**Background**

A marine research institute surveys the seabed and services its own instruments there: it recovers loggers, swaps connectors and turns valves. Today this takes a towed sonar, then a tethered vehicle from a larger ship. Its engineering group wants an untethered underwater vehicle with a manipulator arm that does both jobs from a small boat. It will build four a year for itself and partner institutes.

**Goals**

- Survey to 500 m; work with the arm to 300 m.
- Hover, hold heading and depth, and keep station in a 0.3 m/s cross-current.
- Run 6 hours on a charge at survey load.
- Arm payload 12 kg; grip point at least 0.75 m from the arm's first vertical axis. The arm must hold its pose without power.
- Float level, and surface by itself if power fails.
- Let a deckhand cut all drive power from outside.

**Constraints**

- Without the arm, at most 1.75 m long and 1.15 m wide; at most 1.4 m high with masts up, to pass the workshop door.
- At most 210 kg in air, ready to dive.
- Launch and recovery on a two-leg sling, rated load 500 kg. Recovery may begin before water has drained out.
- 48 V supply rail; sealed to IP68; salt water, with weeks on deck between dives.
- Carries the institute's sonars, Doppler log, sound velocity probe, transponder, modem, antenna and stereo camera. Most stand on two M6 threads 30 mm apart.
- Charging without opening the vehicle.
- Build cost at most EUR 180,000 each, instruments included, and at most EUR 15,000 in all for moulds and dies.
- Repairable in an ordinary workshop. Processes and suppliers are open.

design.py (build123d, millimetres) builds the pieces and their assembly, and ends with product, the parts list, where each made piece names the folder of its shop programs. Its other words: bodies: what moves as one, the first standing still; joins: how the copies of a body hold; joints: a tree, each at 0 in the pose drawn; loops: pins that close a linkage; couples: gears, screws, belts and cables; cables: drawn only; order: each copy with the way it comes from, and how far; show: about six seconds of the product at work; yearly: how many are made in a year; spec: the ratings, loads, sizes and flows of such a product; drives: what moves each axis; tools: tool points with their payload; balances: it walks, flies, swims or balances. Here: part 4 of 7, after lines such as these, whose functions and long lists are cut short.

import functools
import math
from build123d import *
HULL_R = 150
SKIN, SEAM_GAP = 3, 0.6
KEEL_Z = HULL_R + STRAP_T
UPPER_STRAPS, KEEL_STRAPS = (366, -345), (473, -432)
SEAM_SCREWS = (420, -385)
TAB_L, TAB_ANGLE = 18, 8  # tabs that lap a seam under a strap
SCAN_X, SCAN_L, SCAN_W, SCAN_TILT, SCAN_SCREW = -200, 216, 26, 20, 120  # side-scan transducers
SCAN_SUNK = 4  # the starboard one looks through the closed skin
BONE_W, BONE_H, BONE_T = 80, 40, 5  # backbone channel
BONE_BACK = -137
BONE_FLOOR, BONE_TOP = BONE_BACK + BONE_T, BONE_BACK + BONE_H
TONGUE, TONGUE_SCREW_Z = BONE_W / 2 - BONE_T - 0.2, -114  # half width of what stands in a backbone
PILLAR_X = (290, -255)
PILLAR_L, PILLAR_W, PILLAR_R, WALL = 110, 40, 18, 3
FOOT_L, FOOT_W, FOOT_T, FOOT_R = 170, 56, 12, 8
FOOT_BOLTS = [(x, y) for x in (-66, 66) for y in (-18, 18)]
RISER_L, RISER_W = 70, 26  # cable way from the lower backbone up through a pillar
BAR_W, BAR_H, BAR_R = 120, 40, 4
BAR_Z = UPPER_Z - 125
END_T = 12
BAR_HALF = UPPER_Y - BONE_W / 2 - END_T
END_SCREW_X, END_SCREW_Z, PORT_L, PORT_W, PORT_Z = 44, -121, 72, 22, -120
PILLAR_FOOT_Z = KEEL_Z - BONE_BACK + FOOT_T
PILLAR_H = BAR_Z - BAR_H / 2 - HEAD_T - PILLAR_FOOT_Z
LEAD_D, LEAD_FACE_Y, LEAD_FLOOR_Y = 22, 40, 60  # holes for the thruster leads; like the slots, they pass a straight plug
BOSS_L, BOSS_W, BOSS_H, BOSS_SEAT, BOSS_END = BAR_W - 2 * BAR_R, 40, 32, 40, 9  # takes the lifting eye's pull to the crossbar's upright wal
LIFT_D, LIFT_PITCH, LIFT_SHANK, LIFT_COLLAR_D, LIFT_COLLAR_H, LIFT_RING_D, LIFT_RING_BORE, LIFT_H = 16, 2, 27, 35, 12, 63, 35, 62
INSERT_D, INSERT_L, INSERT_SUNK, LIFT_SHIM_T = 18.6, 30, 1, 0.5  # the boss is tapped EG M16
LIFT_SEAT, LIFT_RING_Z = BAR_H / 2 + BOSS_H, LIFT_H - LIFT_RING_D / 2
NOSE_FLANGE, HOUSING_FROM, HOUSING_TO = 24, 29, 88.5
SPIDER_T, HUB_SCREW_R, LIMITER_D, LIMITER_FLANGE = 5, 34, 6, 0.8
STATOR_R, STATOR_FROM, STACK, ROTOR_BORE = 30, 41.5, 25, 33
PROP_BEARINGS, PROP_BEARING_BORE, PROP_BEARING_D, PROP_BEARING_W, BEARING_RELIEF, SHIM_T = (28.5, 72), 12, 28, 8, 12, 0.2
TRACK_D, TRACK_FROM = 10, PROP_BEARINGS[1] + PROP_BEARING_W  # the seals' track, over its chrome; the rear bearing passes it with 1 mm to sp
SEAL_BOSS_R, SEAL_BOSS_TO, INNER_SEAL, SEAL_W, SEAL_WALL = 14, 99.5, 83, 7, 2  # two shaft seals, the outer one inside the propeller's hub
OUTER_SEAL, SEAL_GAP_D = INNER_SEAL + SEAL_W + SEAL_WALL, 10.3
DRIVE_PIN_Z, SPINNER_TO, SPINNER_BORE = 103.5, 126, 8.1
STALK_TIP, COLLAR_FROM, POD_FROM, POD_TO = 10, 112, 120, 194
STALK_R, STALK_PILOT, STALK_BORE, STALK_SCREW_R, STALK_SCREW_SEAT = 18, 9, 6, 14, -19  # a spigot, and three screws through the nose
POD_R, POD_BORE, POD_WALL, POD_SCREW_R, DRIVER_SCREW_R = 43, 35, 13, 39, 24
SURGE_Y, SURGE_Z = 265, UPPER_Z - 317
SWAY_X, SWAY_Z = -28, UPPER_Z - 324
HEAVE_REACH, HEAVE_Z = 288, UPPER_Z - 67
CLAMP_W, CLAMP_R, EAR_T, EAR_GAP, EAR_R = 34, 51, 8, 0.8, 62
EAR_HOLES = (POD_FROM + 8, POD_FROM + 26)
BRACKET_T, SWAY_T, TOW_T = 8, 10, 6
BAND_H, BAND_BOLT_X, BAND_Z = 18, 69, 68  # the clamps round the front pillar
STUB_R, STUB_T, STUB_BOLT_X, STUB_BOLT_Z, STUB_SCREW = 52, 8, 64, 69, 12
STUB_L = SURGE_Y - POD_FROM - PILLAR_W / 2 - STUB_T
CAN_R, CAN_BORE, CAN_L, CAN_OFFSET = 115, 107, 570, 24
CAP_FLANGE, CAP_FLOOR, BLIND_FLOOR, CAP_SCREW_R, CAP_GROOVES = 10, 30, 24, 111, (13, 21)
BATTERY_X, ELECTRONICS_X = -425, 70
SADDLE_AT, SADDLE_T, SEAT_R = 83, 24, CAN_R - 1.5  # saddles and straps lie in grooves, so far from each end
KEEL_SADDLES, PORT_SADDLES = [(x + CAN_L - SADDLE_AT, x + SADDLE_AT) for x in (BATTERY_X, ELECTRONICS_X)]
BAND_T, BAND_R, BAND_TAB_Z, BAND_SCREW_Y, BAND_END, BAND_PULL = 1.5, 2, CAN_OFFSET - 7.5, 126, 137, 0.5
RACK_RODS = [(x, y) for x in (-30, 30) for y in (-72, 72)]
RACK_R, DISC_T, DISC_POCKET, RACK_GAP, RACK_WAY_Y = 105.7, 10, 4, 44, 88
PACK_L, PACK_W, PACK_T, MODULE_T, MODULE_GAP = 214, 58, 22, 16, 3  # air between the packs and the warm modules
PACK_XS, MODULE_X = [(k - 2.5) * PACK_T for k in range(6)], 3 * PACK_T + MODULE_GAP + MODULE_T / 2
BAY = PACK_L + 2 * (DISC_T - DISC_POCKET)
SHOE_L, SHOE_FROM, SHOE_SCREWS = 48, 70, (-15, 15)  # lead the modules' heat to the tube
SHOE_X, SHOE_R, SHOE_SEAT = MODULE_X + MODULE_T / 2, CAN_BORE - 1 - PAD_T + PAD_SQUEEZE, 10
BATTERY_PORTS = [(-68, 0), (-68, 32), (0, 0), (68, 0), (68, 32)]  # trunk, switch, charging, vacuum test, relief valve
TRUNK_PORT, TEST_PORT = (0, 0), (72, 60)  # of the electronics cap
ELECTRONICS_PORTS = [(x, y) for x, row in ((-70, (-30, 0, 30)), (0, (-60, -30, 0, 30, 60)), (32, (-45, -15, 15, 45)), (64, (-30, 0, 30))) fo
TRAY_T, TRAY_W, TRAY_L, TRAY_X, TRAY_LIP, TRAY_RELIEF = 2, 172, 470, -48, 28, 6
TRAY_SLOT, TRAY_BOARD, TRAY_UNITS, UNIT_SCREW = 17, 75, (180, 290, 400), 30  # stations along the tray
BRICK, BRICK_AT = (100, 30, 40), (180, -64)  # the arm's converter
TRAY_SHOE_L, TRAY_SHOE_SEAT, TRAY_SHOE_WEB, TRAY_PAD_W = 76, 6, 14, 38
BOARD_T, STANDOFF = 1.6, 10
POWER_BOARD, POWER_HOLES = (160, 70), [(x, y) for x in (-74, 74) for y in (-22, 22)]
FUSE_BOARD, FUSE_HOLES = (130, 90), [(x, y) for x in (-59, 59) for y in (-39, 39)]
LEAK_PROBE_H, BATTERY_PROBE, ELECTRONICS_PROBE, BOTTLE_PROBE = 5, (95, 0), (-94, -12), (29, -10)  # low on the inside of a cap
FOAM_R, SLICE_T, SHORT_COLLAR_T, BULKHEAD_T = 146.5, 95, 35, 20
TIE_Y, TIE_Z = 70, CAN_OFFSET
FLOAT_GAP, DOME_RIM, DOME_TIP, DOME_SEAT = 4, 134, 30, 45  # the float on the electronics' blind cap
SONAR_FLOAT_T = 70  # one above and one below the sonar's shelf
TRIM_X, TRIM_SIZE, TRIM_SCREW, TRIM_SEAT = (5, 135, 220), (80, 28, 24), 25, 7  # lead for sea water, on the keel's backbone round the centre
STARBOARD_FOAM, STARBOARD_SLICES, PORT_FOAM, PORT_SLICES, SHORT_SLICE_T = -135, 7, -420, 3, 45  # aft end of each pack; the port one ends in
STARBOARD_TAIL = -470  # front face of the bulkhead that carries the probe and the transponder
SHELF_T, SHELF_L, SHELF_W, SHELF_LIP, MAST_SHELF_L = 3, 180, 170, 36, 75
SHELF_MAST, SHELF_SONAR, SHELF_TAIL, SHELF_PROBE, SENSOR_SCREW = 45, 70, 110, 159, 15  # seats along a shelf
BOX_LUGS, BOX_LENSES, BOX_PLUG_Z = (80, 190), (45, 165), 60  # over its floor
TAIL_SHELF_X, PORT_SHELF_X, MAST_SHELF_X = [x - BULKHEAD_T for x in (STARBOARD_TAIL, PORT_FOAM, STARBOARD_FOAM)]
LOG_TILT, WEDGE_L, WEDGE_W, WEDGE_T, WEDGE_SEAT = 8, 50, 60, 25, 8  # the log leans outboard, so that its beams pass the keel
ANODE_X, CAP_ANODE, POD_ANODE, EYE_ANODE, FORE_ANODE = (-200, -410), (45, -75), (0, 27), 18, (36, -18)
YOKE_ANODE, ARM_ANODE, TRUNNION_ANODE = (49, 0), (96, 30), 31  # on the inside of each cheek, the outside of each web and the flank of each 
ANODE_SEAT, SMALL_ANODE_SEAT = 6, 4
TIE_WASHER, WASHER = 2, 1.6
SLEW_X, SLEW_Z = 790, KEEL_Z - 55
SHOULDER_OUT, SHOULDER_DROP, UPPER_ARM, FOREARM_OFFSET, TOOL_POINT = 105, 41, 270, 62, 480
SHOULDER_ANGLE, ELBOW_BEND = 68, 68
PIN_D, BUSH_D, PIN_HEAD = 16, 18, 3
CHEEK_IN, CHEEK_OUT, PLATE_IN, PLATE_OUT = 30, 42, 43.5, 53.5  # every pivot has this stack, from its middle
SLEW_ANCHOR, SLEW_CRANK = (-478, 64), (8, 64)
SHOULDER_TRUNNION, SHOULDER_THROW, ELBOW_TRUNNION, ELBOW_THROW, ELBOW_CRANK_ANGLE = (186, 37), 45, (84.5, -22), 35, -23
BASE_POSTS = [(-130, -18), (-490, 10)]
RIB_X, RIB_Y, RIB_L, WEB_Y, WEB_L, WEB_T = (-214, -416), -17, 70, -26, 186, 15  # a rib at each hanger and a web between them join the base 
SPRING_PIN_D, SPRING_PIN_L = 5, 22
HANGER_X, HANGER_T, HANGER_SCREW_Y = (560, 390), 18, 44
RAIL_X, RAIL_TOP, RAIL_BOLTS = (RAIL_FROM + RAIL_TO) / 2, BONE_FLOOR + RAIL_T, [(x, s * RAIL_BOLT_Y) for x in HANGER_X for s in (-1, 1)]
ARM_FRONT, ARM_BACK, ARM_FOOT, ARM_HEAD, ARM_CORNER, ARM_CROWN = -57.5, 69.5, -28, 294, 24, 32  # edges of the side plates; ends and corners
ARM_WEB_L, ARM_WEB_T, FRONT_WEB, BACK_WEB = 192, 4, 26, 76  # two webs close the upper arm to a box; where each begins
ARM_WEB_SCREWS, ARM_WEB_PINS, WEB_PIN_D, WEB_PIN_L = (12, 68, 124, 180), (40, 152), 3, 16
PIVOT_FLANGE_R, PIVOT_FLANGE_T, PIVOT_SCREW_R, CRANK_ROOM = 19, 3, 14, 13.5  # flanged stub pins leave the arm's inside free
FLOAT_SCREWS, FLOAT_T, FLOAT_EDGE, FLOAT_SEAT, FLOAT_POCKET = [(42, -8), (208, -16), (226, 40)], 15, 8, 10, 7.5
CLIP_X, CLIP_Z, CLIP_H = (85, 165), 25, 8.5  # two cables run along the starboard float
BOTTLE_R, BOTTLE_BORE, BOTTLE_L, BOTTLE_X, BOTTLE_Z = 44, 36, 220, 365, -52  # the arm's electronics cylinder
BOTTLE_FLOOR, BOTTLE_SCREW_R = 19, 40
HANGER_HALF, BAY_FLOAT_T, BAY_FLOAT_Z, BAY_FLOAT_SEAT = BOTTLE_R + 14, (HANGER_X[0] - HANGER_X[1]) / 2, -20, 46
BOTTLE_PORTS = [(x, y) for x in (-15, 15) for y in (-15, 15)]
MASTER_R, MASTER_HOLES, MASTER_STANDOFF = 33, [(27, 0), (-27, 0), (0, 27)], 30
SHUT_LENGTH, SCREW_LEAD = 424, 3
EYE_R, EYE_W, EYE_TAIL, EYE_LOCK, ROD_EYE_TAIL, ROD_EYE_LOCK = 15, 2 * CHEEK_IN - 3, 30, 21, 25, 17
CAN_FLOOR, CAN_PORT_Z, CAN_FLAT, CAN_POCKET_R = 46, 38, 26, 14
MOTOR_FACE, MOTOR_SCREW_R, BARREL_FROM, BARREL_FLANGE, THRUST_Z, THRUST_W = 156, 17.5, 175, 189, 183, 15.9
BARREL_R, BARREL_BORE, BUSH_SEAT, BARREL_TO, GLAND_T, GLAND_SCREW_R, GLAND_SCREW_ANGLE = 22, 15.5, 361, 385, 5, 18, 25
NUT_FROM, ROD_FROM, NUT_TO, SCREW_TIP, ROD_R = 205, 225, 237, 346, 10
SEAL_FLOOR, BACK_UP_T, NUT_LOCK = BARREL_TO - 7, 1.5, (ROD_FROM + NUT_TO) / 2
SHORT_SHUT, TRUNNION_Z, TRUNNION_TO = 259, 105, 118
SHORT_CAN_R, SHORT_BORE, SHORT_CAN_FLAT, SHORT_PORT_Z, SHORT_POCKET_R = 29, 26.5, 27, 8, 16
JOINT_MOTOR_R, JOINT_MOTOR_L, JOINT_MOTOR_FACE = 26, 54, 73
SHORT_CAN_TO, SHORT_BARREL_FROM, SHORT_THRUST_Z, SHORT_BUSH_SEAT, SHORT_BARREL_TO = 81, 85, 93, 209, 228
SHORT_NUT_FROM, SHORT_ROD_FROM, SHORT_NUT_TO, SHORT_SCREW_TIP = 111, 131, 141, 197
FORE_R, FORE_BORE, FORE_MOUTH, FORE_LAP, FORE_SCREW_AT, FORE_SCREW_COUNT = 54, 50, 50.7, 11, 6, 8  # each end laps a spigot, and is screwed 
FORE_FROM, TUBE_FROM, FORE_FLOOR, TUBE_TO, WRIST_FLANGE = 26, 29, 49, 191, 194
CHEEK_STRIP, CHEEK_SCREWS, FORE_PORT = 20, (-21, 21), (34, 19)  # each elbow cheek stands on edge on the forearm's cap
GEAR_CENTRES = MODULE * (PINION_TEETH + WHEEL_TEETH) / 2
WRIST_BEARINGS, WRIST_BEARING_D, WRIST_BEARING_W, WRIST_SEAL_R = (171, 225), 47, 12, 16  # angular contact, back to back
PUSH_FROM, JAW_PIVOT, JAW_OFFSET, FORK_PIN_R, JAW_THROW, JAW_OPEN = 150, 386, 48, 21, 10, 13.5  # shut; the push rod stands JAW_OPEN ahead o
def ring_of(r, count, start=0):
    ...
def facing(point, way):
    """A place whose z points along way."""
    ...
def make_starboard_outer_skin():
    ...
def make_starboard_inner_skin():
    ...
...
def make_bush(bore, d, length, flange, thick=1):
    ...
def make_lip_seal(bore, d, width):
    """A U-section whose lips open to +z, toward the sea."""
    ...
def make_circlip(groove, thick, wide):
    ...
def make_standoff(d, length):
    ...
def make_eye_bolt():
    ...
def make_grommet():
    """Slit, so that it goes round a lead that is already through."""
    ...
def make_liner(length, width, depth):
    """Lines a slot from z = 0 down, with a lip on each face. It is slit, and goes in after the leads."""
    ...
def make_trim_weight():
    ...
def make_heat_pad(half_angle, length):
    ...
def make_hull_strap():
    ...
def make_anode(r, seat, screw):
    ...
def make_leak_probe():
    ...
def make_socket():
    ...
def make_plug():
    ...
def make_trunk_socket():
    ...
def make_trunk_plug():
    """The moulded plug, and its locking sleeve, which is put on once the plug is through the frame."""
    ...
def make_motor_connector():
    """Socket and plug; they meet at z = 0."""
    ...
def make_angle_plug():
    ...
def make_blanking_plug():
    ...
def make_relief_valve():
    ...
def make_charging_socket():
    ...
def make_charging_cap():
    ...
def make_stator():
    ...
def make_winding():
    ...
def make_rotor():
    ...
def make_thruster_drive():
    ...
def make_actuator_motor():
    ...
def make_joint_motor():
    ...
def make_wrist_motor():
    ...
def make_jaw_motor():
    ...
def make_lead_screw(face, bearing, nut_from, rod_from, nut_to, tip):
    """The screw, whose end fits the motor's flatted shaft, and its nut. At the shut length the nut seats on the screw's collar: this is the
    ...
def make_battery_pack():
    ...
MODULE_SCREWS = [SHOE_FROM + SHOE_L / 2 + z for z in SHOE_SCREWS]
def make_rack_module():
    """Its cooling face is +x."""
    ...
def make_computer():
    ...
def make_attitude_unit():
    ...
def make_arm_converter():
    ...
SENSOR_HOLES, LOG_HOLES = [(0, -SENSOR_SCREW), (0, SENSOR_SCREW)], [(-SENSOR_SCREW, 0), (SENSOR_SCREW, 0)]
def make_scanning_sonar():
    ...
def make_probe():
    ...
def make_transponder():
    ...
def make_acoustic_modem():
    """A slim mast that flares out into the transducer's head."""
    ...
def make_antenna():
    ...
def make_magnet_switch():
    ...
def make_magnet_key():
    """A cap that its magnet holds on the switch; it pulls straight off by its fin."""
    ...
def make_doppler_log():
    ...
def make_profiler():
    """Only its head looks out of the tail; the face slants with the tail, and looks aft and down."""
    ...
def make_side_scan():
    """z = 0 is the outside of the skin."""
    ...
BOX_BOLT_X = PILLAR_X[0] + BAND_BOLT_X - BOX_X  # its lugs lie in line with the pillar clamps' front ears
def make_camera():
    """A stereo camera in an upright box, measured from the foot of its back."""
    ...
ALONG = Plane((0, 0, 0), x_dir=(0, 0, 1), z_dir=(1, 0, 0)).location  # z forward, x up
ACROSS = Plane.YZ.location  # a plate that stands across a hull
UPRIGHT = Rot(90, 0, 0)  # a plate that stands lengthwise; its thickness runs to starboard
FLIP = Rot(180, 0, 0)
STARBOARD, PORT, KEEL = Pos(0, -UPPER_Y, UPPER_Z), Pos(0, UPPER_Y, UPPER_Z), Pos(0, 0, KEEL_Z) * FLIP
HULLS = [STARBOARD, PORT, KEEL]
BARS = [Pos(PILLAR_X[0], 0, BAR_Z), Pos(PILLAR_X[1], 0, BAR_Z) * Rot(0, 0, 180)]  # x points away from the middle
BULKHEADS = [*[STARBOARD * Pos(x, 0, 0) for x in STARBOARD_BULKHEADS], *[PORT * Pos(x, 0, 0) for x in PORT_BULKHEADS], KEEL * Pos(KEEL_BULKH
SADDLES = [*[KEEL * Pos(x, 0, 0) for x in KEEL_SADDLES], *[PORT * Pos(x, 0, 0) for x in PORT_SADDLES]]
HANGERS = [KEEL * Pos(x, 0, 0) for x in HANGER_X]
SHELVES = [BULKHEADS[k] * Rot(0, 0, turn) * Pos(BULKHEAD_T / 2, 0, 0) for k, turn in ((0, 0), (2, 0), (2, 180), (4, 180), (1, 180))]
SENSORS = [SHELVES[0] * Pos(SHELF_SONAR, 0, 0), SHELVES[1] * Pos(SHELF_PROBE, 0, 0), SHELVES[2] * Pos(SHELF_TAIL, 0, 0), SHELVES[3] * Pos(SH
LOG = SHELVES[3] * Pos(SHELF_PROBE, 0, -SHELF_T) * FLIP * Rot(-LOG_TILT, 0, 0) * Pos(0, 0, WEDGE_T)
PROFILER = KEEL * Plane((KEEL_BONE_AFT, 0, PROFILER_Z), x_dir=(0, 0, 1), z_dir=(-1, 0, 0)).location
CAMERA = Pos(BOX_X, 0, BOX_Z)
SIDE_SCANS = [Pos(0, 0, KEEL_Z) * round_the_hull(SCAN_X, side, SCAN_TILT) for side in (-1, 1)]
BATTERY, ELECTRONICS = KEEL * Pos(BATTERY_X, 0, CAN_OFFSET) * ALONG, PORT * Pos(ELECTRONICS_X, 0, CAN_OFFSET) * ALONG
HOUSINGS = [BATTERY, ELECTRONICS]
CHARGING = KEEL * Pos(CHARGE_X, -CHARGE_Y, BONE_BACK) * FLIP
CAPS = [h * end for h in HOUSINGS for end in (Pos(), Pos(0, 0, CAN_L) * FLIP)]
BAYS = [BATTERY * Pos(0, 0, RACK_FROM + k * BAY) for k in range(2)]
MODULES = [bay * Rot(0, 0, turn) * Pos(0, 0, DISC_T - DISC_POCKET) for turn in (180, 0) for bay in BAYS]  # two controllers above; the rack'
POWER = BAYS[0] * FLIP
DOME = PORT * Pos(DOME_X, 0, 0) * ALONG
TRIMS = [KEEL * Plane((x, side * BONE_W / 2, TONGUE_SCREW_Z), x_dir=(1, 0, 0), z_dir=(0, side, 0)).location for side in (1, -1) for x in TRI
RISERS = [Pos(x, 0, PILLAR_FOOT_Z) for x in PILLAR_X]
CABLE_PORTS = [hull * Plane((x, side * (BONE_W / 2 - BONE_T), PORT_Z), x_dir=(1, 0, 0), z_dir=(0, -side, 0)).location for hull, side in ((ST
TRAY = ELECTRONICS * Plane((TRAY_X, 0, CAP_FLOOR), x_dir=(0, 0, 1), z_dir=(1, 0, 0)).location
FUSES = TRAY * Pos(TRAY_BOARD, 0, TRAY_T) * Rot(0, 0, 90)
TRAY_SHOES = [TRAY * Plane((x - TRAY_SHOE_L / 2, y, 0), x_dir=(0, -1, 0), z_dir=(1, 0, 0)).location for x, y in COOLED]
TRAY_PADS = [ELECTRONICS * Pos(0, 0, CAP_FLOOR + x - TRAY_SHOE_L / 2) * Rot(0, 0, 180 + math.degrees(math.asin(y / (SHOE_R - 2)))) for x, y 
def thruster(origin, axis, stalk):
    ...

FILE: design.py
THRUSTERS = [thruster((PILLAR_X[1], -SURGE_Y, SURGE_Z), (-1, 0, 0), (0, 1, 0)), thruster((PILLAR_X[1], SURGE_Y, SURGE_Z), (-1, 0, 0), (0, -1, 0)), thruster((SWAY_X, 0, SWAY_Z), (0, -1, 0), (1, 0, 0)),
             thruster((PILLAR_X[0] + HEAVE_REACH, 0, HEAVE_Z), (0, 0, 1), (-1, 0, 0)), thruster((PILLAR_X[1] - HEAVE_REACH, 0, HEAVE_Z), (0, 0, 1), (1, 0, 0))]
STALKS = [t * ALONG for t in THRUSTERS]


def spot(frame, *point):
    return (frame * Pos(*point)).position


def heading(frame, *way):
    return spot(frame, *way) - frame.position


POD_PLUGS = [Plane(spot(s, 0, 0, POD_TO), x_dir=boot, z_dir=heading(s, 0, 0, 1)).location for s, boot in zip(STALKS, ((0, 0, 1), (0, 0, 1), (0, -1, 1), (0, -1, 0), (0, -1, 0)))]
POD_CLAMPS = [Plane(spot(s, 0, 0, POD_FROM + CLAMP_W / 2), x_dir=(0, side, 0), z_dir=(1, 0, 0)).location * Pos(0, 0, -CLAMP_W / 2) for s in STALKS[2:] for side in (-1, 1)]
STUBS = [Plane((PILLAR_X[1], side * PILLAR_W / 2, SURGE_Z), x_dir=(-side, 0, 0), z_dir=(0, side, 0)).location for side in (-1, 1)]
GROMMETS = [*[b * facing((BAR_W / 2, y, 0), (1, 0, 0)) for b, y in ((BARS[0], LEAD_FACE_Y), (BARS[0], -LEAD_FACE_Y), (BARS[1], LEAD_FACE_Y))], *[BARS[k] * Pos(0, s * LEAD_FLOOR_Y, -BAR_H / 2) * FLIP for k, s in ((1, 1), (1, -1), (0, -1))]]
# Bolts across the vehicle: x, z, y of the head, y of the nut
ARM_FACE, SWAY_FACE = EAR_T + BRACKET_T, EAR_T + SWAY_T
EAR_BOLTS = [*[(PILLAR_X[0] + BAND_BOLT_X, SWAY_Z + s * BAND_Z, -EAR_T, ARM_FACE) for s in (-1, 1)], *[(spot(s, 0, 0, z).X, HEAVE_Z + EAR_R, -EAR_T, EAR_T) for s in STALKS[3:] for z in EAR_HOLES]]
SWAY_BOLTS = [*[(PILLAR_X[0] - BAND_BOLT_X, SWAY_Z + s * BAND_Z, EAR_T, -SWAY_FACE) for s in (-1, 1)], *[(SWAY_X + x, SWAY_Z + s * EAR_R, EAR_T, -SWAY_FACE) for s in (-1, 1) for x in EAR_HOLES]]
HEAVE_BOLTS = [(spot(b, x, 0, 0).X, BAR_Z + z, -ARM_FACE, ARM_FACE) for b in BARS for x, z in HEAVE_HOLES]
SOLID_EARS = [*SWAY_BOLTS[:4], *HEAVE_BOLTS[2:4], *HEAVE_BOLTS[6:]]  # a washer fills the gap at one ear of each clamp; the other ear squeezes, at 1.5 N m
STUB_FACE = PILLAR_W / 2 + STUB_T
SURGE_BOLTS = [(PILLAR_X[1] + u * STUB_BOLT_X, SURGE_Z + v * STUB_BOLT_Z, u * STUB_FACE - TOW_T * (u == v == -1), -u * STUB_FACE) for u in (-1, 1) for v in (-1, 1)]


def bolt_heads(bolts):
    return [facing((x, head, z), (0, head, 0)) for x, z, head, _ in bolts]


BASE = Pos(SLEW_X, 0, SLEW_Z)
UPPER = BASE * Pos(SHOULDER_OUT, 0, -SHOULDER_DROP) * Rot(0, -SHOULDER_ANGLE, 0)
FORE = UPPER * Pos(UPPER_ARM, 0, 0) * Rot(0, ELBOW_BEND, 0)
CLAW = FORE * Pos(0, 0, FOREARM_OFFSET)
WRIST = CLAW * ALONG
BOTTLE = KEEL * Pos(BOTTLE_X, 0, BOTTLE_Z) * ALONG
BOTTLE_CAPS = [BOTTLE, BOTTLE * Pos(0, 0, BOTTLE_L) * FLIP]
JAWS = [CLAW * Rot(angle, 0, 0) * Pos(JAW_PIVOT, 0, JAW_OFFSET) for angle in FINGER_ANGLES]
JAW_NAMES = ["upper jaw", "starboard jaw", "port jaw"]
JAW_ANGLE = math.degrees(math.atan(JAW_THROW / JAW_LEVER) + math.atan((JAW_OPEN - JAW_THROW) / JAW_LEVER))
FINGERS = [jaw * Rot(0, -JAW_ANGLE, 0) * UPRIGHT for jaw in JAWS]
FORK_PINS = [jaw * UPRIGHT * Pos(JAW_OPEN - JAW_THROW, -JAW_LEVER, 0) for jaw in JAWS]
PINION = WRIST * Pos(GEAR_CENTRES, 0, 0)
FORK = WRIST * Pos(0, 0, FORK_FROM + JAW_OPEN)
FORE_SCREWS = [WRIST * place for row in FORE_SCREW_ROWS for place in round_the_forearm(FORE_R, *row)]
ARM_WEBS = [UPPER * Pos(FRONT_WEB, 0, ARM_FRONT) * FLIP, UPPER * Pos(BACK_WEB, 0, ARM_BACK)]
CLIPS = [UPPER * Pos(x, -PLATE_OUT - FLOAT_T, CLIP_Z) * UPRIGHT for x in CLIP_X]


def pivot(link, point):
    """A pin across a link, its head to starboard."""
    return link * UPRIGHT * Pos(*point, 0)


# Each actuator's rear pin or trunnion, and the pin that its rod pushes
ANCHORS = [BASE * Pos(*SLEW_ANCHOR, 0), pivot(UPPER, SHOULDER_TRUNNION), pivot(UPPER, ELBOW_TRUNNION)]
CRANKS = [BASE * Pos(*SLEW_CRANK, 0), pivot(BASE, SHOULDER_CRANK), pivot(FORE, ELBOW_CRANK)]
ACTUATOR_NAMES = ["slew", "shoulder", "elbow"]
SPANS = [c.position - a.position for a, c in zip(ANCHORS, CRANKS)]
ACTUATORS = [Plane(a.position, x_dir=heading(a, 0, 0, side).cross(span), z_dir=span).location * Pos(0, 0, -z) for a, span, side, z in zip(ANCHORS, SPANS, (1, -1, -1), (0, TRUNNION_Z, TRUNNION_Z))]
SLEW, SHORTS = ACTUATORS[0], ACTUATORS[1:]
RODS = [Pos(c.position - spot(a, 0, 0, shut)) * a for a, c, shut in zip(ACTUATORS, CRANKS, (SHUT_LENGTH, SHORT_SHUT, SHORT_SHUT))]


def stations(long, short, frames=ACTUATORS):
    """The same place along the slew actuator and along the two short ones."""
    return [frame * Pos(0, 0, z) for frame, z in zip(frames, (long, short, short))]


MOTOR_FACES, THRUSTS, BUSH_SEATS, BARREL_ENDS = stations(MOTOR_FACE, JOINT_MOTOR_FACE), stations(THRUST_Z, SHORT_THRUST_Z), stations(BUSH_SEAT, SHORT_BUSH_SEAT), stations(BARREL_TO, SHORT_BARREL_TO)
SEAL_FLOORS = stations(SEAL_FLOOR, SHORT_SEAL_FLOOR)
EYES = [place * Plane((0, 0, 0), x_dir=(0, 0, way), z_dir=(0, 1, 0)).location for place, way in zip([SLEW, *stations(SHUT_LENGTH, SHORT_SHUT, RODS)], (1, -1, -1, -1))]
CAN_PORTS = [a * Plane(at, x_dir=boot, z_dir=(1, 0, 0)).location for a, at, boot in zip(ACTUATORS, [(CAN_FLAT, 0, CAN_PORT_Z), *2 * [(SHORT_CAN_FLAT, 0, SHORT_PORT_Z)]], ((0, 1, 0), (0, 0, 1), (0, 1, 0)))]
FOREARM_PORT = WRIST * Pos(*FORE_PORT, FORE_FROM) * Rot(0, 0, 45) * FLIP
LONG_PINS, SHORT_PINS = [BASE, ANCHORS[0]], CRANKS
BOTH = (Pos(), FLIP)
PIVOT_PINS = [pivot(UPPER, point) * side * Pos(0, 0, PLATE_OUT) for point in ARM_PIVOTS for side in BOTH]


def ports(cap, points):
    return [cap * Pos(x, y, 0) * FLIP for x, y in points]


# Sockets: charging; electronics; the arm's cylinder (supply, slew; shoulder, elbow, forearm, camera); switch; pods; actuators; forearm
BATTERY_SOCKETS, ELECTRONICS_SOCKETS = ports(BATTERY, BATTERY_PORTS), ports(ELECTRONICS, ELECTRONICS_PORTS)
TRUNK_SOCKETS = [BATTERY_SOCKETS[0], *ports(ELECTRONICS, [TRUNK_PORT])]
BOTTLE_SOCKETS = [*ports(BOTTLE_CAPS[0], BOTTLE_PORTS), *ports(BOTTLE_CAPS[1], BOTTLE_PORTS)]
STRAIGHT = [BATTERY_SOCKETS[2], *ports(ELECTRONICS, [p for p in ELECTRONICS_PORTS if p != TRUNK_PORT]), BOTTLE_SOCKETS[0], BOTTLE_SOCKETS[3], *BOTTLE_SOCKETS[4:], BATTERY_SOCKETS[1]]
ANGLED = [*POD_PLUGS, *CAN_PORTS, FOREARM_PORT]
ANODES = [*[KEEL * facing((x, BONE_W / 2, TONGUE_SCREW_Z), (0, 1, 0)) for x in ANODE_X], *[h * Pos(*CAP_ANODE, 0) * FLIP for h in HOUSINGS]]
SMALL_ANODES = [*[s * Pos(*POD_ANODE, POD_TO) for s in STALKS], EYES[0] * facing((EYE_ANODE, -EYE_R, EYE_ANODE), (0, -1, 0)), WRIST * Pos(*FORE_ANODE, FORE_FROM) * FLIP,
                *[pivot(BASE, YOKE_ANODE) * side * Pos(0, 0, CHEEK_IN) * FLIP for side in BOTH], *[web * Pos(*ARM_ANODE, ARM_WEB_T) for web in ARM_WEBS], *[a * TRUNNION_ANODE_SEAT for a in SHORTS]]
LEAK_PROBES = [BATTERY * Pos(*BATTERY_PROBE, CAP_FLOOR), ELECTRONICS * Pos(*ELECTRONICS_PROBE, CAP_FLOOR), BOTTLE * Pos(*BOTTLE_PROBE, BOTTLE_FLOOR)]


def put_at(shape, places):
    return [place * shape for place in places]


def on_each(frames, points, z=0, turn=Pos()):
    return [frame * Pos(x, y, z) * turn for frame in frames for x, y in points]


def across(stations, thickness):
    return [station * Pos(-thickness / 2, 0, 0) * ACROSS for station in stations]


if __name__ == "__main__":
    prop_inner, prop_outer = make_bearing(PROP_BEARING_BORE, PROP_BEARING_D, PROP_BEARING_W)
    thrust_inner, thrust_outer = make_bearing(15, 35, THRUST_W)
    wrist_inner, wrist_outer = make_bearing(25, WRIST_BEARING_D, WRIST_BEARING_W)
    motor, motor_shaft = make_actuator_motor()
    wrist_motor, wrist_motor_shaft = make_wrist_motor()
    jaw_motor, jaw_spindle = make_jaw_motor()
    joint_motor, joint_motor_shaft = make_joint_motor()
    lead_screw, lead_nut = make_lead_screw(MOTOR_FACE, THRUST_Z, NUT_FROM, ROD_FROM, NUT_TO, SCREW_TIP)
    short_screw, short_nut = make_lead_screw(JOINT_MOTOR_FACE, SHORT_THRUST_Z, SHORT_NUT_FROM, SHORT_ROD_FROM, SHORT_NUT_TO, SHORT_SCREW_TIP)
    trunk_plug, trunk_sleeve = make_trunk_plug()
    motor_socket, motor_plug = make_motor_connector()
    spring_pin = make_spring_pin(SPRING_PIN_D, SPRING_PIN_L)
    screw, keel = make_cap_screw, Pos(0, 0, KEEL_Z)
    seams = on_each(HULLS, [(x, 0) for x in SEAM_SCREWS], BONE_BACK, FLIP)
    stators = on_each(THRUSTERS, [(0, 0)], STATOR_FROM)
    prop_seats = [t * Pos(0, 0, z) for t in THRUSTERS for z in PROP_BEARINGS]
    rack_ends = [*on_each([BAYS[1]], RACK_RODS, BAY), *on_each([ELECTRONICS], RACK_RODS[:2], CAP_FLOOR + TRAY_L + DISC_T)]
    ties = [(y, TIE_Z) for y in (-TIE_Y, TIE_Y)]
    # Each tie rod's front and aft nut face
    packs = [(STARBOARD, STARBOARD_BULKHEADS[0] + BULKHEAD_T / 2 + SHELF_T, MAST_SHELF_X - SHELF_T), (PORT, PORT_BULKHEADS[0] + BULKHEAD_T / 2 + TIE_WASHER, PORT_SHELF_X - SHELF_T), (STARBOARD, STARBOARD_TAIL + SHELF_T, TAIL_SHELF_X - SHELF_T)]
    tie_fronts = [[hull * Pos(front, y, z) * ALONG for y, z in ties] for hull, front, _ in packs]
    tie_backs = [hull * Pos(aft, y, z) * ALONG * FLIP for hull, _, aft in packs for y, z in ties]
    cap_ties = on_each(CAPS[1::2], [(0, -TIE_Y), (0, TIE_Y)], 0, FLIP)
    float_heads = [tie * Pos(0, 0, FLOAT_GAP + seat + TIE_WASHER) for tie, seat in zip(cap_ties, (SLICE_T, SLICE_T, DOME_SEAT, DOME_SEAT))]
    bay_seats = [h * facing((0, HANGER_HALF + BAY_FLOAT_SEAT, BAY_FLOAT_Z), (0, 1, 0)) for h in HANGERS]
    sonar_ties = [*on_each(SHELVES[:1], SHELF_SEATS[-2:], SONAR_FLOAT_T), *on_each(SHELVES[:1], SHELF_SEATS[-2:], -SHELF_T - SONAR_FLOAT_T, FLIP)]
    spider = on_each(THRUSTERS, ring_of(HUB_SCREW_R, 6, 30), NOSE_FLANGE - SPIDER_T, FLIP)
    assembly = Compound(children=[
        STARBOARD * make_starboard_outer_skin(),  # Starboard outer skin-1
        STARBOARD * make_starboard_inner_skin(),  # Starboard inner skin-1
        PORT * make_port_inner_skin(),  # Port inner skin-1
        PORT * make_port_outer_skin(),  # Port outer skin-1
        keel * make_keel_starboard_skin(),  # Keel starboard skin-1
        keel * make_keel_port_skin(),  # Keel port skin-1
        *put_at(make_hull_strap(), [h * Pos(x, 0, 0) * Rot(turn, 0, 0) * ALONG for h, xs, turn in ((STARBOARD, UPPER_STRAPS, -50), (PORT, UPPER_STRAPS, 50), (keel, KEEL_STRAPS, -50)) for x in xs]),  # Hull strap
        *put_at(make_seam_tab(), [h * Pos(x + u, 0, 0) * ALONG for h, x in ((STARBOARD, UPPER_STRAPS[1]), *[(KEEL, x) for x in KEEL_STRAPS]) for u in (-TAB_L - 1, 1)]),  # Seam tab
        *put_at(make_skin_spacer(), seams),  # Skin spacer
        *put_at(make_washer(5.3, 20, 1.5), [s * Pos(0, 0, HULL_R + BONE_BACK) for s in seams]),  # Seam washer
        *put_at(make_button_screw(5, 20), [s * Pos(0, 0, HULL_R + BONE_BACK + 1.5) for s in seams]),  # Seam screw
        STARBOARD * make_starboard_backbone(),  # Starboard backbone-1
        PORT * make_port_backbone(),  # Port backbone-1
        KEEL * make_keel_backbone(),  # Keel backbone-1
        *put_at(make_crossbar(), BARS),  # Crossbar
        *put_at(make_pillar(), [Pos(x, 0, PILLAR_FOOT_Z) for x in PILLAR_X]),  # Pillar
        *put_at(make_pillar_foot(), [Pos(x, 0, PILLAR_FOOT_Z - FOOT_T) for x in PILLAR_X]),  # Pillar foot
        *put_at(make_pillar_head(), [Pos(x, 0, PILLAR_FOOT_Z + PILLAR_H) for x in PILLAR_X]),  # Pillar head
        *put_at(make_crossbar_end(), [b * Rot(0, 0, turn) * Pos(0, -BAR_HALF, 0) * UPRIGHT for b in BARS for turn in (0, 180)]),  # Crossbar end
        *put_at(make_heave_lug(), [b * Pos(BAR_W / 2, EAR_T, 0) * UPRIGHT for b in BARS]),  # Heave lug
        *put_at(make_lifting_boss(), on_each(BARS, [(0, BOSS_W / 2)], BAR_H / 2, UPRIGHT)),  # Lifting boss
        *put_at(make_washer(LIFT_D, INSERT_D, INSERT_L), on_each(BARS, [(0, 0)], LIFT_SEAT - INSERT_SUNK, FLIP)),  # Thread insert
        *put_at(make_washer(LIFT_D + 1, LIFT_COLLAR_D, LIFT_SHIM_T), on_each(BARS, [(0, 0)], LIFT_SEAT)),  # Lifting shim
        *put_at(make_eye_bolt(), on_each(BARS, [(0, 0)], LIFT_SEAT + LIFT_SHIM_T)),  # Lifting eye
        *put_at(make_grommet(), GROMMETS),  # Grommet
        *put_at(make_liner(RISER_L, RISER_W, FOOT_T + BONE_T), RISERS),  # Riser grommet
        *put_at(make_liner(PORT_L, PORT_W, END_T + BONE_T), CABLE_PORTS),  # Port grommet
        *put_at(screw(8, 30), on_each(RISERS, FOOT_BOLTS)),  # Foot bolt
        *put_at(make_washer(8.4, 16, WASHER), on_each([KEEL * Pos(PILLAR_X[1], 0, 0)], FOOT_BOLTS, BONE_FLOOR)),  # Foot washer
        *put_at(make_lock_nut(8), on_each([KEEL * Pos(PILLAR_X[1], 0, 0)], FOOT_BOLTS, BONE_FLOOR + WASHER)),  # Foot nut
        KEEL * Pos(RAIL_X, 0, BONE_FLOOR) * make_arm_rail(),  # Arm rail-1
        *put_at(make_button_screw(8, 40), on_each([KEEL], RAIL_BOLTS, BONE_BACK, FLIP)),  # Rail bolt
        *put_at(screw(8, 16), [h * facing((x + u, -s * (BONE_W / 2 - BONE_T), END_SCREW_Z), (0, s, 0)) for h, s in ((STARBOARD, -1), (PORT, 1)) for x in PILLAR_X for u in (-END_SCREW_X, END_SCREW_X)]),  # Backbone screw
        *put_at(make_anode(18, ANODE_SEAT, 5), ANODES),  # Anode
        *put_at(screw(5, 12), on_each(ANODES, [(0, 0)], ANODE_SEAT)),  # Anode screw
        *put_at(make_anode(10, SMALL_ANODE_SEAT, 4), SMALL_ANODES),  # Small anode
        *put_at(screw(4, 10), on_each(SMALL_ANODES, [(0, 0)], SMALL_ANODE_SEAT)),  # Small anode screw
        *put_at(make_trim_weight(), TRIMS),  # Trim weight
        *put_at(screw(5, 12), on_each(TRIMS, [(-TRIM_SCREW, 0), (TRIM_SCREW, 0)], TRIM_SEAT)),  # Trim screw
        *put_at(make_bulkhead(), across(BULKHEADS, BULKHEAD_T)),  # Bulkhead
        *put_at(make_saddle(), across(SADDLES, SADDLE_T)),  # Saddle
        *put_at(make_arm_hanger(), across(HANGERS, HANGER_T)),  # Arm hanger
        *put_at(screw(6, 18), [p * facing((0, s * BONE_W / 2, TONGUE_SCREW_Z), (0, s, 0)) for s in (-1, 1) for p in BULKHEADS + SADDLES]),  # Tongue screw
        *put_at(make_housing_strap(), across(SADDLES, SADDLE_T)),  # Housing strap
        *put_at(screw(6, 16), on_each(SADDLES, [(0, -BAND_SCREW_Y), (0, BAND_SCREW_Y)], BAND_TAB_Z + BAND_T)),  # Strap screw
        *put_at(make_foam_slice(), [h * Pos(x + k * SLICE_T, 0, 0) * ACROSS for h, x, count in ((STARBOARD, STARBOARD_FOAM, STARBOARD_SLICES), (PORT, PORT_FOAM, PORT_SLICES), (KEEL, BATTERY_X + CAN_L + FLOAT_GAP, 1)) for k in range(count)]),  # Foam slice
        PORT * Pos(PORT_FOAM + PORT_SLICES * SLICE_T, 0, 0) * ACROSS * make_short_slice(),  # Short slice-1
        *put_at(make_foam_collar(), [PORT * Pos(x, 0, 0) * ACROSS for x in [*[sum(PORT_SADDLES) / 2 + k * SLICE_T for k in range(-2, 2)], *[PORT_SADDLES[1] - SADDLE_T / 2 - k * SLICE_T for k in (1, 2)]]]),  # Foam collar
        *put_at(make_short_collar(), [SADDLES[k] * Pos(SADDLE_T / 2 + n * SHORT_COLLAR_T, 0, 0) * ACROSS for k, n in ((0, 0), (0, 1), (2, 0))]),  # Short collar
        DOME * make_nose_float(),  # Nose float-1
        *put_at(make_washer(8.4, 24, FLOAT_GAP), cap_ties),  # Float spacer
        *put_at(screw(8, 110), float_heads[:2]),  # Slice bolt
        *put_at(screw(8, 60), float_heads[2:]),  # Nose float bolt
        *put_at(make_bay_float(), across([HANGERS[0] * Pos(-k * BAY_FLOAT_T, 0, 0) for k in range(4)], BAY_FLOAT_T)),  # Bay float
        *put_at(make_washer(6.4, 18, WASHER), bay_seats),  # Bay float washer
        *put_at(screw(6, 55), on_each(bay_seats, [(0, 0)], WASHER)),  # Bay float bolt
        *put_at(make_rod(8, 732), [f * Pos(0, 0, 11) for f in tie_fronts[0]]),  # Long tie rod
        *put_at(make_rod(8, 397), [f * Pos(0, 0, 11) for f in tie_fronts[1]]),  # Short tie rod
        *put_at(screw(8, 40), tie_fronts[2]),  # Shelf bolt
        *put_at(make_lock_nut(8), [*tie_fronts[0], *tie_fronts[1], *tie_backs]),  # Tie nut
        *put_at(make_washer(8.4, 24, TIE_WASHER), on_each(tie_fronts[1] + float_heads, [(0, 0)], -TIE_WASHER)),  # Tie washer
        *put_at(make_sensor_shelf(), SHELVES[:4]),  # Sensor shelf
        SHELVES[4] * make_mast_shelf(),  # Mast shelf-1
        *put_at(make_sonar_float(), [SHELVES[0] * Pos(0, 0, z) for z in (0, -SHELF_T - SONAR_FLOAT_T)]),  # Sonar float
        *put_at(make_rod(6, 164), on_each(sonar_ties[:2], [(0, 0)], 10.5)),  # Sonar float rod
        *put_at(make_washer(6.4, 18, WASHER), sonar_ties),  # Sonar float washer
        *put_at(make_lock_nut(6), on_each(sonar_ties, [(0, 0)], WASHER)),  # Sonar float nut
        SENSORS[0] * make_scanning_sonar(),  # Scanning sonar-1
        SENSORS[1] * make_probe(),  # Sound velocity probe-1
        SENSORS[2] * make_transponder(),  # Transponder-1
        SENSORS[3] * make_antenna(),  # Antenna-1
        SENSORS[4] * make_magnet_switch(),  # Main switch-1
        SENSORS[4] * make_magnet_key(),  # Magnet key-1
        SENSORS[5] * make_acoustic_modem(),  # Acoustic modem-1
        *put_at(screw(6, 12), on_each(SENSORS, SENSOR_HOLES, -SHELF_T, FLIP)),  # Sensor screw
        LOG * make_doppler_log(),  # Doppler log-1
        LOG * Pos(-WEDGE_L / 2, 0, 0) * ACROSS * make_log_wedge(),  # Log wedge-1
        *put_at(screw(6, 20), on_each([LOG], LOG_HOLES, -WEDGE_SEAT, FLIP)),  # Log screw
        *put_at(screw(6, 16), on_each([SHELVES[3] * Pos(SHELF_PROBE, 0, 0)], SENSOR_HOLES)),  # Wedge screw
        PROFILER * make_profiler(),  # Profiling sonar-1
        *put_at(screw(6, 30), on_each([PROFILER], SENSOR_HOLES, -BULKHEAD_T - WASHER, FLIP)),  # Profiler screw
        *put_at(make_washer(6.4, 18, WASHER), on_each([PROFILER], SENSOR_HOLES, -BULKHEAD_T, FLIP)),  # Profiler washer
        *put_at(make_side_scan(), [SIDE_SCANS[0] * Pos(0, 0, -SCAN_SUNK), SIDE_SCANS[1]]),  # Side-scan transducer

        *put_at(make_washer(4.3, 8, SCAN_SUNK), on_each(SIDE_SCANS[:1], [(-SCAN_SCREW, 0), (SCAN_SCREW, 0)], -SKIN - 0.12 - SCAN_SUNK)),  # Transducer spacer
        *put_at(make_button_screw(4, 14), on_each(SIDE_SCANS, [(-SCAN_SCREW, 0), (SCAN_SCREW, 0)])),  # Transducer screw
        *put_at(make_housing_tube(), on_each(HOUSINGS, [(0, 0)], CAP_FLANGE)),  # Housing tube
        BATTERY * make_battery_cap(),  # Battery cap-1
        ELECTRONICS * make_electronics_cap(),  # Electronics cap-1
        *put_at(make_blind_cap(), CAPS[1::2]),  # Blind cap
        *put_at(make_o_ring(208, 3.5), [c * Pos(0, 0, z + 2.35) for c in CAPS for z in CAP_GROOVES]),  # Housing O-ring
        *put_at(screw(4, 18), on_each(CAPS, ring_of(CAP_SCREW_R, 6, 30), 0, FLIP)),  # Cap screw
        *put_at(make_rod(6, 516), on_each([BATTERY], RACK_RODS, CAP_FLOOR - 10 + 516)),  # Rack rod
        *put_at(make_rack_spacer(), on_each([BATTERY], RACK_RODS, CAP_FLOOR)),  # Rack spacer
        *put_at(make_rack_disc(), [*[bay * end for bay in BAYS for end in (Pos(), Pos(0, 0, BAY) * FLIP)], ELECTRONICS * Pos(0, 0, CAP_FLOOR + TRAY_L)]),  # Rack disc
        *put_at(make_washer(6.4, 18, WASHER), rack_ends),  # Rack washer
        *put_at(make_lock_nut(6), on_each(rack_ends, [(0, 0)], WASHER)),  # Rack nut
        *put_at(make_battery_pack(), on_each(BAYS, [(x, s * PACK_W / 2) for x in PACK_XS for s in (-1, 1)], DISC_T - DISC_POCKET)),  # Battery pack
        *put_at(make_rack_module(), on_each(MODULES[:2], [(MODULE_X, 0)])),  # Battery controller
        *put_at(make_rack_module(), on_each(MODULES[2:], [(MODULE_X, 0)])),  # Converter
        *put_at(make_heat_shoe(), on_each(MODULES, [(0, 0)], SHOE_FROM)),  # Heat shoe
        *put_at(screw(4, 16), [*[m * facing((SHOE_X + SHOE_SEAT, 0, z), (1, 0, 0)) for m in MODULES for z in MODULE_SCREWS], *on_each([TRAY], TRAY_SHOE_HOLES, -TRAY_SHOE_SEAT, FLIP)]),  # Shoe screw
        *put_at(make_heat_pad(15, SHOE_L), on_each(MODULES, [(0, 0)], SHOE_FROM)),  # Heat pad
        POWER * Pos(0, 0, STANDOFF) * make_power_board(),  # Power board-1
        TRAY * make_rack_tray(),  # Rack tray-1
        *put_at(screw(6, 12), on_each([ELECTRONICS], RACK_RODS[:2], CAP_FLOOR + TRAY_T)),  # Tray screw
        *put_at(screw(6, 25), on_each([ELECTRONICS], RACK_RODS[:2], CAP_FLOOR + TRAY_L - TRAY_T, FLIP)),  # Tray bolt
        FUSES * Pos(0, 0, STANDOFF) * make_fuse_board(),  # Fuse board-1
        *put_at(make_standoff(3, STANDOFF), [*on_each([POWER], POWER_HOLES), *on_each([FUSES], FUSE_HOLES)]),  # Standoff
        *put_at(make_small_nut(), on_each([FUSES], FUSE_HOLES, -TRAY_T, FLIP)),  # Standoff nut
        *put_at(screw(3, 6), [*on_each([POWER], POWER_HOLES, STANDOFF + BOARD_T), *on_each([FUSES], FUSE_HOLES, STANDOFF + BOARD_T), *on_each([BOTTLE], MASTER_HOLES, BOTTLE_FLOOR + MASTER_STANDOFF + BOARD_T)]),  # Board screw
        *put_at(make_computer(), on_each([TRAY], [(x, 0) for x in TRAY_UNITS[:2]], TRAY_T)),  # Computer
        TRAY * Pos(TRAY_UNITS[2], 0, TRAY_T) * make_attitude_unit(),  # Attitude unit-1
        TRAY * Pos(*BRICK_AT, TRAY_T) * make_arm_converter(),  # Arm converter-1
        *put_at(screw(4, 10), on_each([TRAY], TRAY_UNIT_HOLES, 0, FLIP)),  # Unit screw
        *put_at(make_computer_shoe(), TRAY_SHOES[:2]),  # Computer shoe
        TRAY_SHOES[2] * make_converter_shoe(),  # Converter shoe-1
        *put_at(make_heat_pad(math.degrees(TRAY_PAD_W / 2 / SHOE_R), TRAY_SHOE_L), TRAY_PADS),  # Tray pad
        *put_at(make_socket(), STRAIGHT + ANGLED),  # Socket
        *put_at(make_plug(), STRAIGHT),  # Plug
        *put_at(make_angle_plug(), ANGLED),  # Angle plug
        *put_at(make_blanking_plug(), [BATTERY_SOCKETS[3], *BOTTLE_SOCKETS[1:3], *ports(ELECTRONICS, [TEST_PORT])]),  # Test plug
        *put_at(make_trunk_socket(), TRUNK_SOCKETS),  # Trunk socket
        *put_at(trunk_plug, TRUNK_SOCKETS),  # Trunk plug
        *put_at(trunk_sleeve, TRUNK_SOCKETS),  # Trunk sleeve
        BATTERY_SOCKETS[4] * make_relief_valve(),  # Relief valve-1
        CHARGING * make_charging_socket(),  # Charging socket-1
        CHARGING * make_charging_cap(),  # Charging cap-1
        *put_at(make_leak_probe(), LEAK_PROBES),  # Leak probe
        *put_at(make_duct(), THRUSTERS),  # Duct
        *put_at(make_button_screw(5, 10), [t * FENDER_SCREW for t in THRUSTERS]),  # Fender screw
        *put_at(make_propeller(), THRUSTERS),  # Propeller
        *put_at(make_spinner(), THRUSTERS),  # Spinner
        *put_at(make_cap_nut(), on_each(THRUSTERS, [(0, 0)], SPINNER_TO)),  # Propeller nut
        *put_at(make_dowel(3, 24), [t * facing((0, -12, DRIVE_PIN_Z), (0, 1, 0)) for t in THRUSTERS]),  # Drive pin
        *put_at(make_propeller_shaft(), THRUSTERS),  # Propeller shaft
        *put_at(make_rotor(), stators),  # Thruster rotor
        *put_at(make_stator(), stators),  # Thruster stator
        *put_at(make_winding(), stators),  # Thruster winding
        *put_at(prop_inner, prop_seats),  # Propeller bearing inner
        *put_at(prop_outer, prop_seats),  # Propeller bearing outer
        *put_at(make_washer(22, PROP_BEARING_D - 0.1, SHIM_T), on_each(THRUSTERS, [(0, 0)], PROP_BEARINGS[0] - SHIM_T)),  # Bearing shim
        *put_at(make_lip_seal(TRACK_D, 19, SEAL_W), on_each(THRUSTERS, [(0, 0)], INNER_SEAL)),  # Inner seal
        *put_at(make_washer(SEAL_GAP_D, 22, SEAL_WALL), on_each(THRUSTERS, [(0, 0)], INNER_SEAL + SEAL_W)),  # Seal support
        *put_at(make_lip_seal(TRACK_D, 22, SEAL_W), on_each(THRUSTERS, [(0, 0)], OUTER_SEAL)),  # Propeller seal
        *put_at(make_motor_housing(), THRUSTERS),  # Motor housing
        *put_at(make_thruster_nose(), THRUSTERS),  # Thruster nose
        *put_at(make_o_ring(56, 2), on_each(THRUSTERS, [(0, 0)], HOUSING_FROM + 3.35)),  # Nose O-ring
        *put_at(make_limiter(), spider),  # Hub sleeve
        *put_at(screw(4, 20), on_each(spider, [(0, 0)], LIMITER_FLANGE)),  # Hub screw
        *put_at(make_stalk(), STALKS),  # Stalk
        *put_at(make_o_ring(15, 2), on_each(STALKS, [(0, 0)], STALK_TIP + 4.35)),  # Stalk O-ring
        *put_at(screw(4, 50), on_each(STALKS, STALK_SCREWS, STALK_SCREW_SEAT, FLIP)),  # Stalk screw
        *put_at(motor_socket, on_each(STALKS, [(0, 0)], STALK_TIP)),  # Motor socket
        *put_at(motor_plug, on_each(STALKS, [(0, 0)], STALK_TIP)),  # Motor plug
        *put_at(make_o_ring(66, 2), on_each(STALKS, [(0, 0)], POD_FROM + 3.85)),  # Pod O-ring
        *put_at(make_thruster_drive(), on_each(STALKS, [(0, 0)], POD_FROM + 8)),  # Thruster drive
        *put_at(screw(3, 18), on_each(STALKS, ring_of(DRIVER_SCREW_R, 2), POD_FROM + 20)),  # Drive screw
        *put_at(make_pod(), STALKS),  # Pod
        *put_at(screw(4, 16), on_each(STALKS, ring_of(POD_SCREW_R, 6, 30), COLLAR_FROM, FLIP)),  # Pod screw
        *put_at(make_pod_clamp(), POD_CLAMPS),  # Pod clamp
        *put_at(make_pillar_clamp(), [Pos(PILLAR_X[0], 0, SWAY_Z + s * BAND_Z - BAND_H / 2) * Rot(0, 0, turn) for turn in (180, 0) for s in (-1, 1)]),  # Pillar clamp
        *put_at(make_sway_arm(), [Pos(SWAY_X, y, SWAY_Z) * turn * UPRIGHT for y, turn in zip((-EAR_T, -SWAY_FACE), BOTH)]),  # Sway arm
        *put_at(make_heave_arm(), [BARS[0] * Pos(0, y, 0) * UPRIGHT for y in (-EAR_T, ARM_FACE)]),  # Heave arm
        *put_at(make_heave_gusset(), [BARS[1] * Pos(0, y, 0) * UPRIGHT for y in (ARM_FACE, -EAR_T)]),  # Heave gusset
        *put_at(make_surge_plate(), STUBS),  # Surge plate
        *put_at(make_surge_stub(), on_each(STUBS, [(0, 0)], STUB_T)),  # Surge stub
        *put_at(screw(6, 10), [s * facing((x, y, STUB_T + STUB_L - STUB_SCREW), (x, y, 0)) for s in STUBS for x, y in ring_of(POD_R + 10, 4, 45)]),  # Stub screw
        Pos(SURGE_BOLTS[0][0], -STUB_FACE - TOW_T, SURGE_BOLTS[0][1]) * Rot(0, 0, 180) * UPRIGHT * make_tow_link(),  # Tow link-1
        CAMERA * Pos(BOX_BOLT_X, ARM_FACE, 0) * UPRIGHT * make_camera_bracket(),  # Camera bracket-1
        CAMERA * make_camera(),  # Camera-1
        *put_at(screw(6, 20), [CAMERA * facing((BOX_BOLT_X, ARM_FACE, z), (0, 1, 0)) for z in BOX_LUGS]),  # Camera screw
        *put_at(screw(6, 35), bolt_heads(EAR_BOLTS[:2])),  # Camera bolt
        *put_at(screw(6, 25), bolt_heads(EAR_BOLTS[2:])),  # Ear bolt
        *put_at(make_washer(6.4, 12, 2 * EAR_GAP), [facing((x, -EAR_GAP, z), (0, 1, 0)) for x, z, *_ in SOLID_EARS]),  # Ear washer
        *put_at(make_hexagon_bolt(35), bolt_heads(SWAY_BOLTS)),  # Sway bolt
        *put_at(make_hexagon_bolt(40), bolt_heads(HEAVE_BOLTS)),  # Heave bolt
        *put_at(screw(6, 70), bolt_heads(SURGE_BOLTS)),  # Surge bolt
        *put_at(make_lock_nut(6), [facing((x, nut, z), (0, nut, 0)) for x, z, _, nut in EAR_BOLTS + SWAY_BOLTS + HEAVE_BOLTS + SURGE_BOLTS]),  # Bracket nut
        *put_at(make_base_plate(), [BASE * Pos(0, 0, z) for z in (PLATE_IN, -PLATE_OUT)]),  # Base plate
        *put_at(make_base_post(), on_each([BASE], BASE_POSTS, -PLATE_IN)),  # Base post
        *put_at(make_base_rib(), [BASE * Pos(x - WEB_T / 2, RIB_Y, 0) * ACROSS for x in RIB_X]),  # Base rib
        BASE * Pos(WEB_X, WEB_Y + WEB_T / 2, 0) * UPRIGHT * make_base_web(),  # Base web-1
        *put_at(screw(8, 25), [BASE * Pos(x, y, 0) * side * Pos(0, 0, PLATE_OUT) for side in BOTH for x, y in BASE_SCREWS]),  # Base screw
        *put_at(spring_pin, [BASE * Pos(x, y, 0) * side * Pos(0, 0, PLATE_OUT - SPRING_PIN_L) for side in BOTH for x, y in BASE_PINS]),  # Base spring pin
        *put_at(screw(6, 20), on_each([BASE], HANGER_HOLES, PLATE_IN, FLIP)),  # Hanger screw
        BOTTLE * Pos(0, 0, CAP_FLANGE) * make_arm_bottle(),  # Arm bottle-1
        *put_at(make_bottle_cap(), BOTTLE_CAPS),  # Bottle cap
        *put_at(make_o_ring(68, 2), on_each(BOTTLE_CAPS, [(0, 0)], CAP_FLANGE + 4.35)),  # Bottle O-ring
        *put_at(screw(4, 18), on_each(BOTTLE_CAPS, ring_of(BOTTLE_SCREW_R, 4), 0, FLIP)),  # Bottle screw
        *put_at(make_set_screw(6, 12), [h * facing((0, BOTTLE_R + 12, BOTTLE_Z), (0, 1, 0)) for h in HANGERS]),  # Bottle set screw
        *put_at(make_standoff(3, MASTER_STANDOFF), on_each([BOTTLE], MASTER_HOLES, BOTTLE_FLOOR)),  # Master standoff
        BOTTLE * Pos(0, 0, BOTTLE_FLOOR + MASTER_STANDOFF) * make_master_board(),  # Master board-1
        *put_at(make_yoke_block(), [BASE * Pos(0, 0, z) for z in (CHEEK_IN, -CHEEK_OUT)]),  # Yoke block
        BASE * Pos(0, -CHEEK_IN, 0) * UPRIGHT * make_right_yoke_cheek(),  # Right yoke cheek-1
        BASE * Pos(0, CHEEK_IN, 0) * FLIP * UPRIGHT * make_left_yoke_cheek(),  # Left yoke cheek-1
        *put_at(screw(6, 20), [pivot(BASE, hole) * side * Pos(0, 0, CHEEK_OUT - 6.5) for side in BOTH for hole in YOKE_HOLES]),  # Yoke screw
        *put_at(spring_pin, [pivot(BASE, hole) * side * Pos(0, 0, CHEEK_OUT - SPRING_PIN_L) for side in BOTH for hole in YOKE_PIN_HOLES]),  # Yoke spring pin
        *put_at(make_bush(PIN_D, BUSH_D, 12, 24), [p * side * Pos(0, 0, CHEEK_OUT) for p in (BASE, UPPER * UPRIGHT, FORE * UPRIGHT) for side in BOTH]),  # Pivot bush
        *put_at(make_long_pin(), on_each(LONG_PINS, [(0, 0)], PLATE_OUT)),  # Long pin
        *put_at(make_short_pin(), on_each(SHORT_PINS, [(0, 0)], CHEEK_OUT)),  # Short pin
        *put_at(make_circlip(15.2, 1, 2.2), [*on_each(LONG_PINS, [(0, 0)], PLATE_OUT - LONG_PIN[1] - 1.05), *on_each(SHORT_PINS, [(0, 0)], CHEEK_OUT - SHORT_PIN[1] - 1.05)]),  # Pin circlip
        *put_at(make_long_sleeve(), [ANCHORS[0] * side * Pos(0, 0, EYE_SIDE) for side in BOTH]),  # Long sleeve
        *put_at(make_upper_arm_plate(), [UPPER * Pos(0, y, 0) * UPRIGHT for y in (-PLATE_IN, PLATE_OUT)]),  # Upper arm plate
        *put_at(make_arm_web(), ARM_WEBS),  # Arm web
        *put_at(make_button_screw(4, 12), on_each(ARM_WEBS, ARM_WEB_HOLES, ARM_WEB_T)),  # Web screw
        *put_at(make_spring_pin(WEB_PIN_D, WEB_PIN_L), on_each(ARM_WEBS, ARM_WEB_PIN_HOLES, ARM_WEB_T - WEB_PIN_L)),  # Web spring pin
        *put_at(make_pivot_pin(), PIVOT_PINS),  # Pivot pin
        *put_at(screw(4, 12), on_each(PIVOT_PINS, PIVOT_SCREWS, PIVOT_FLANGE_T)),  # Pivot screw
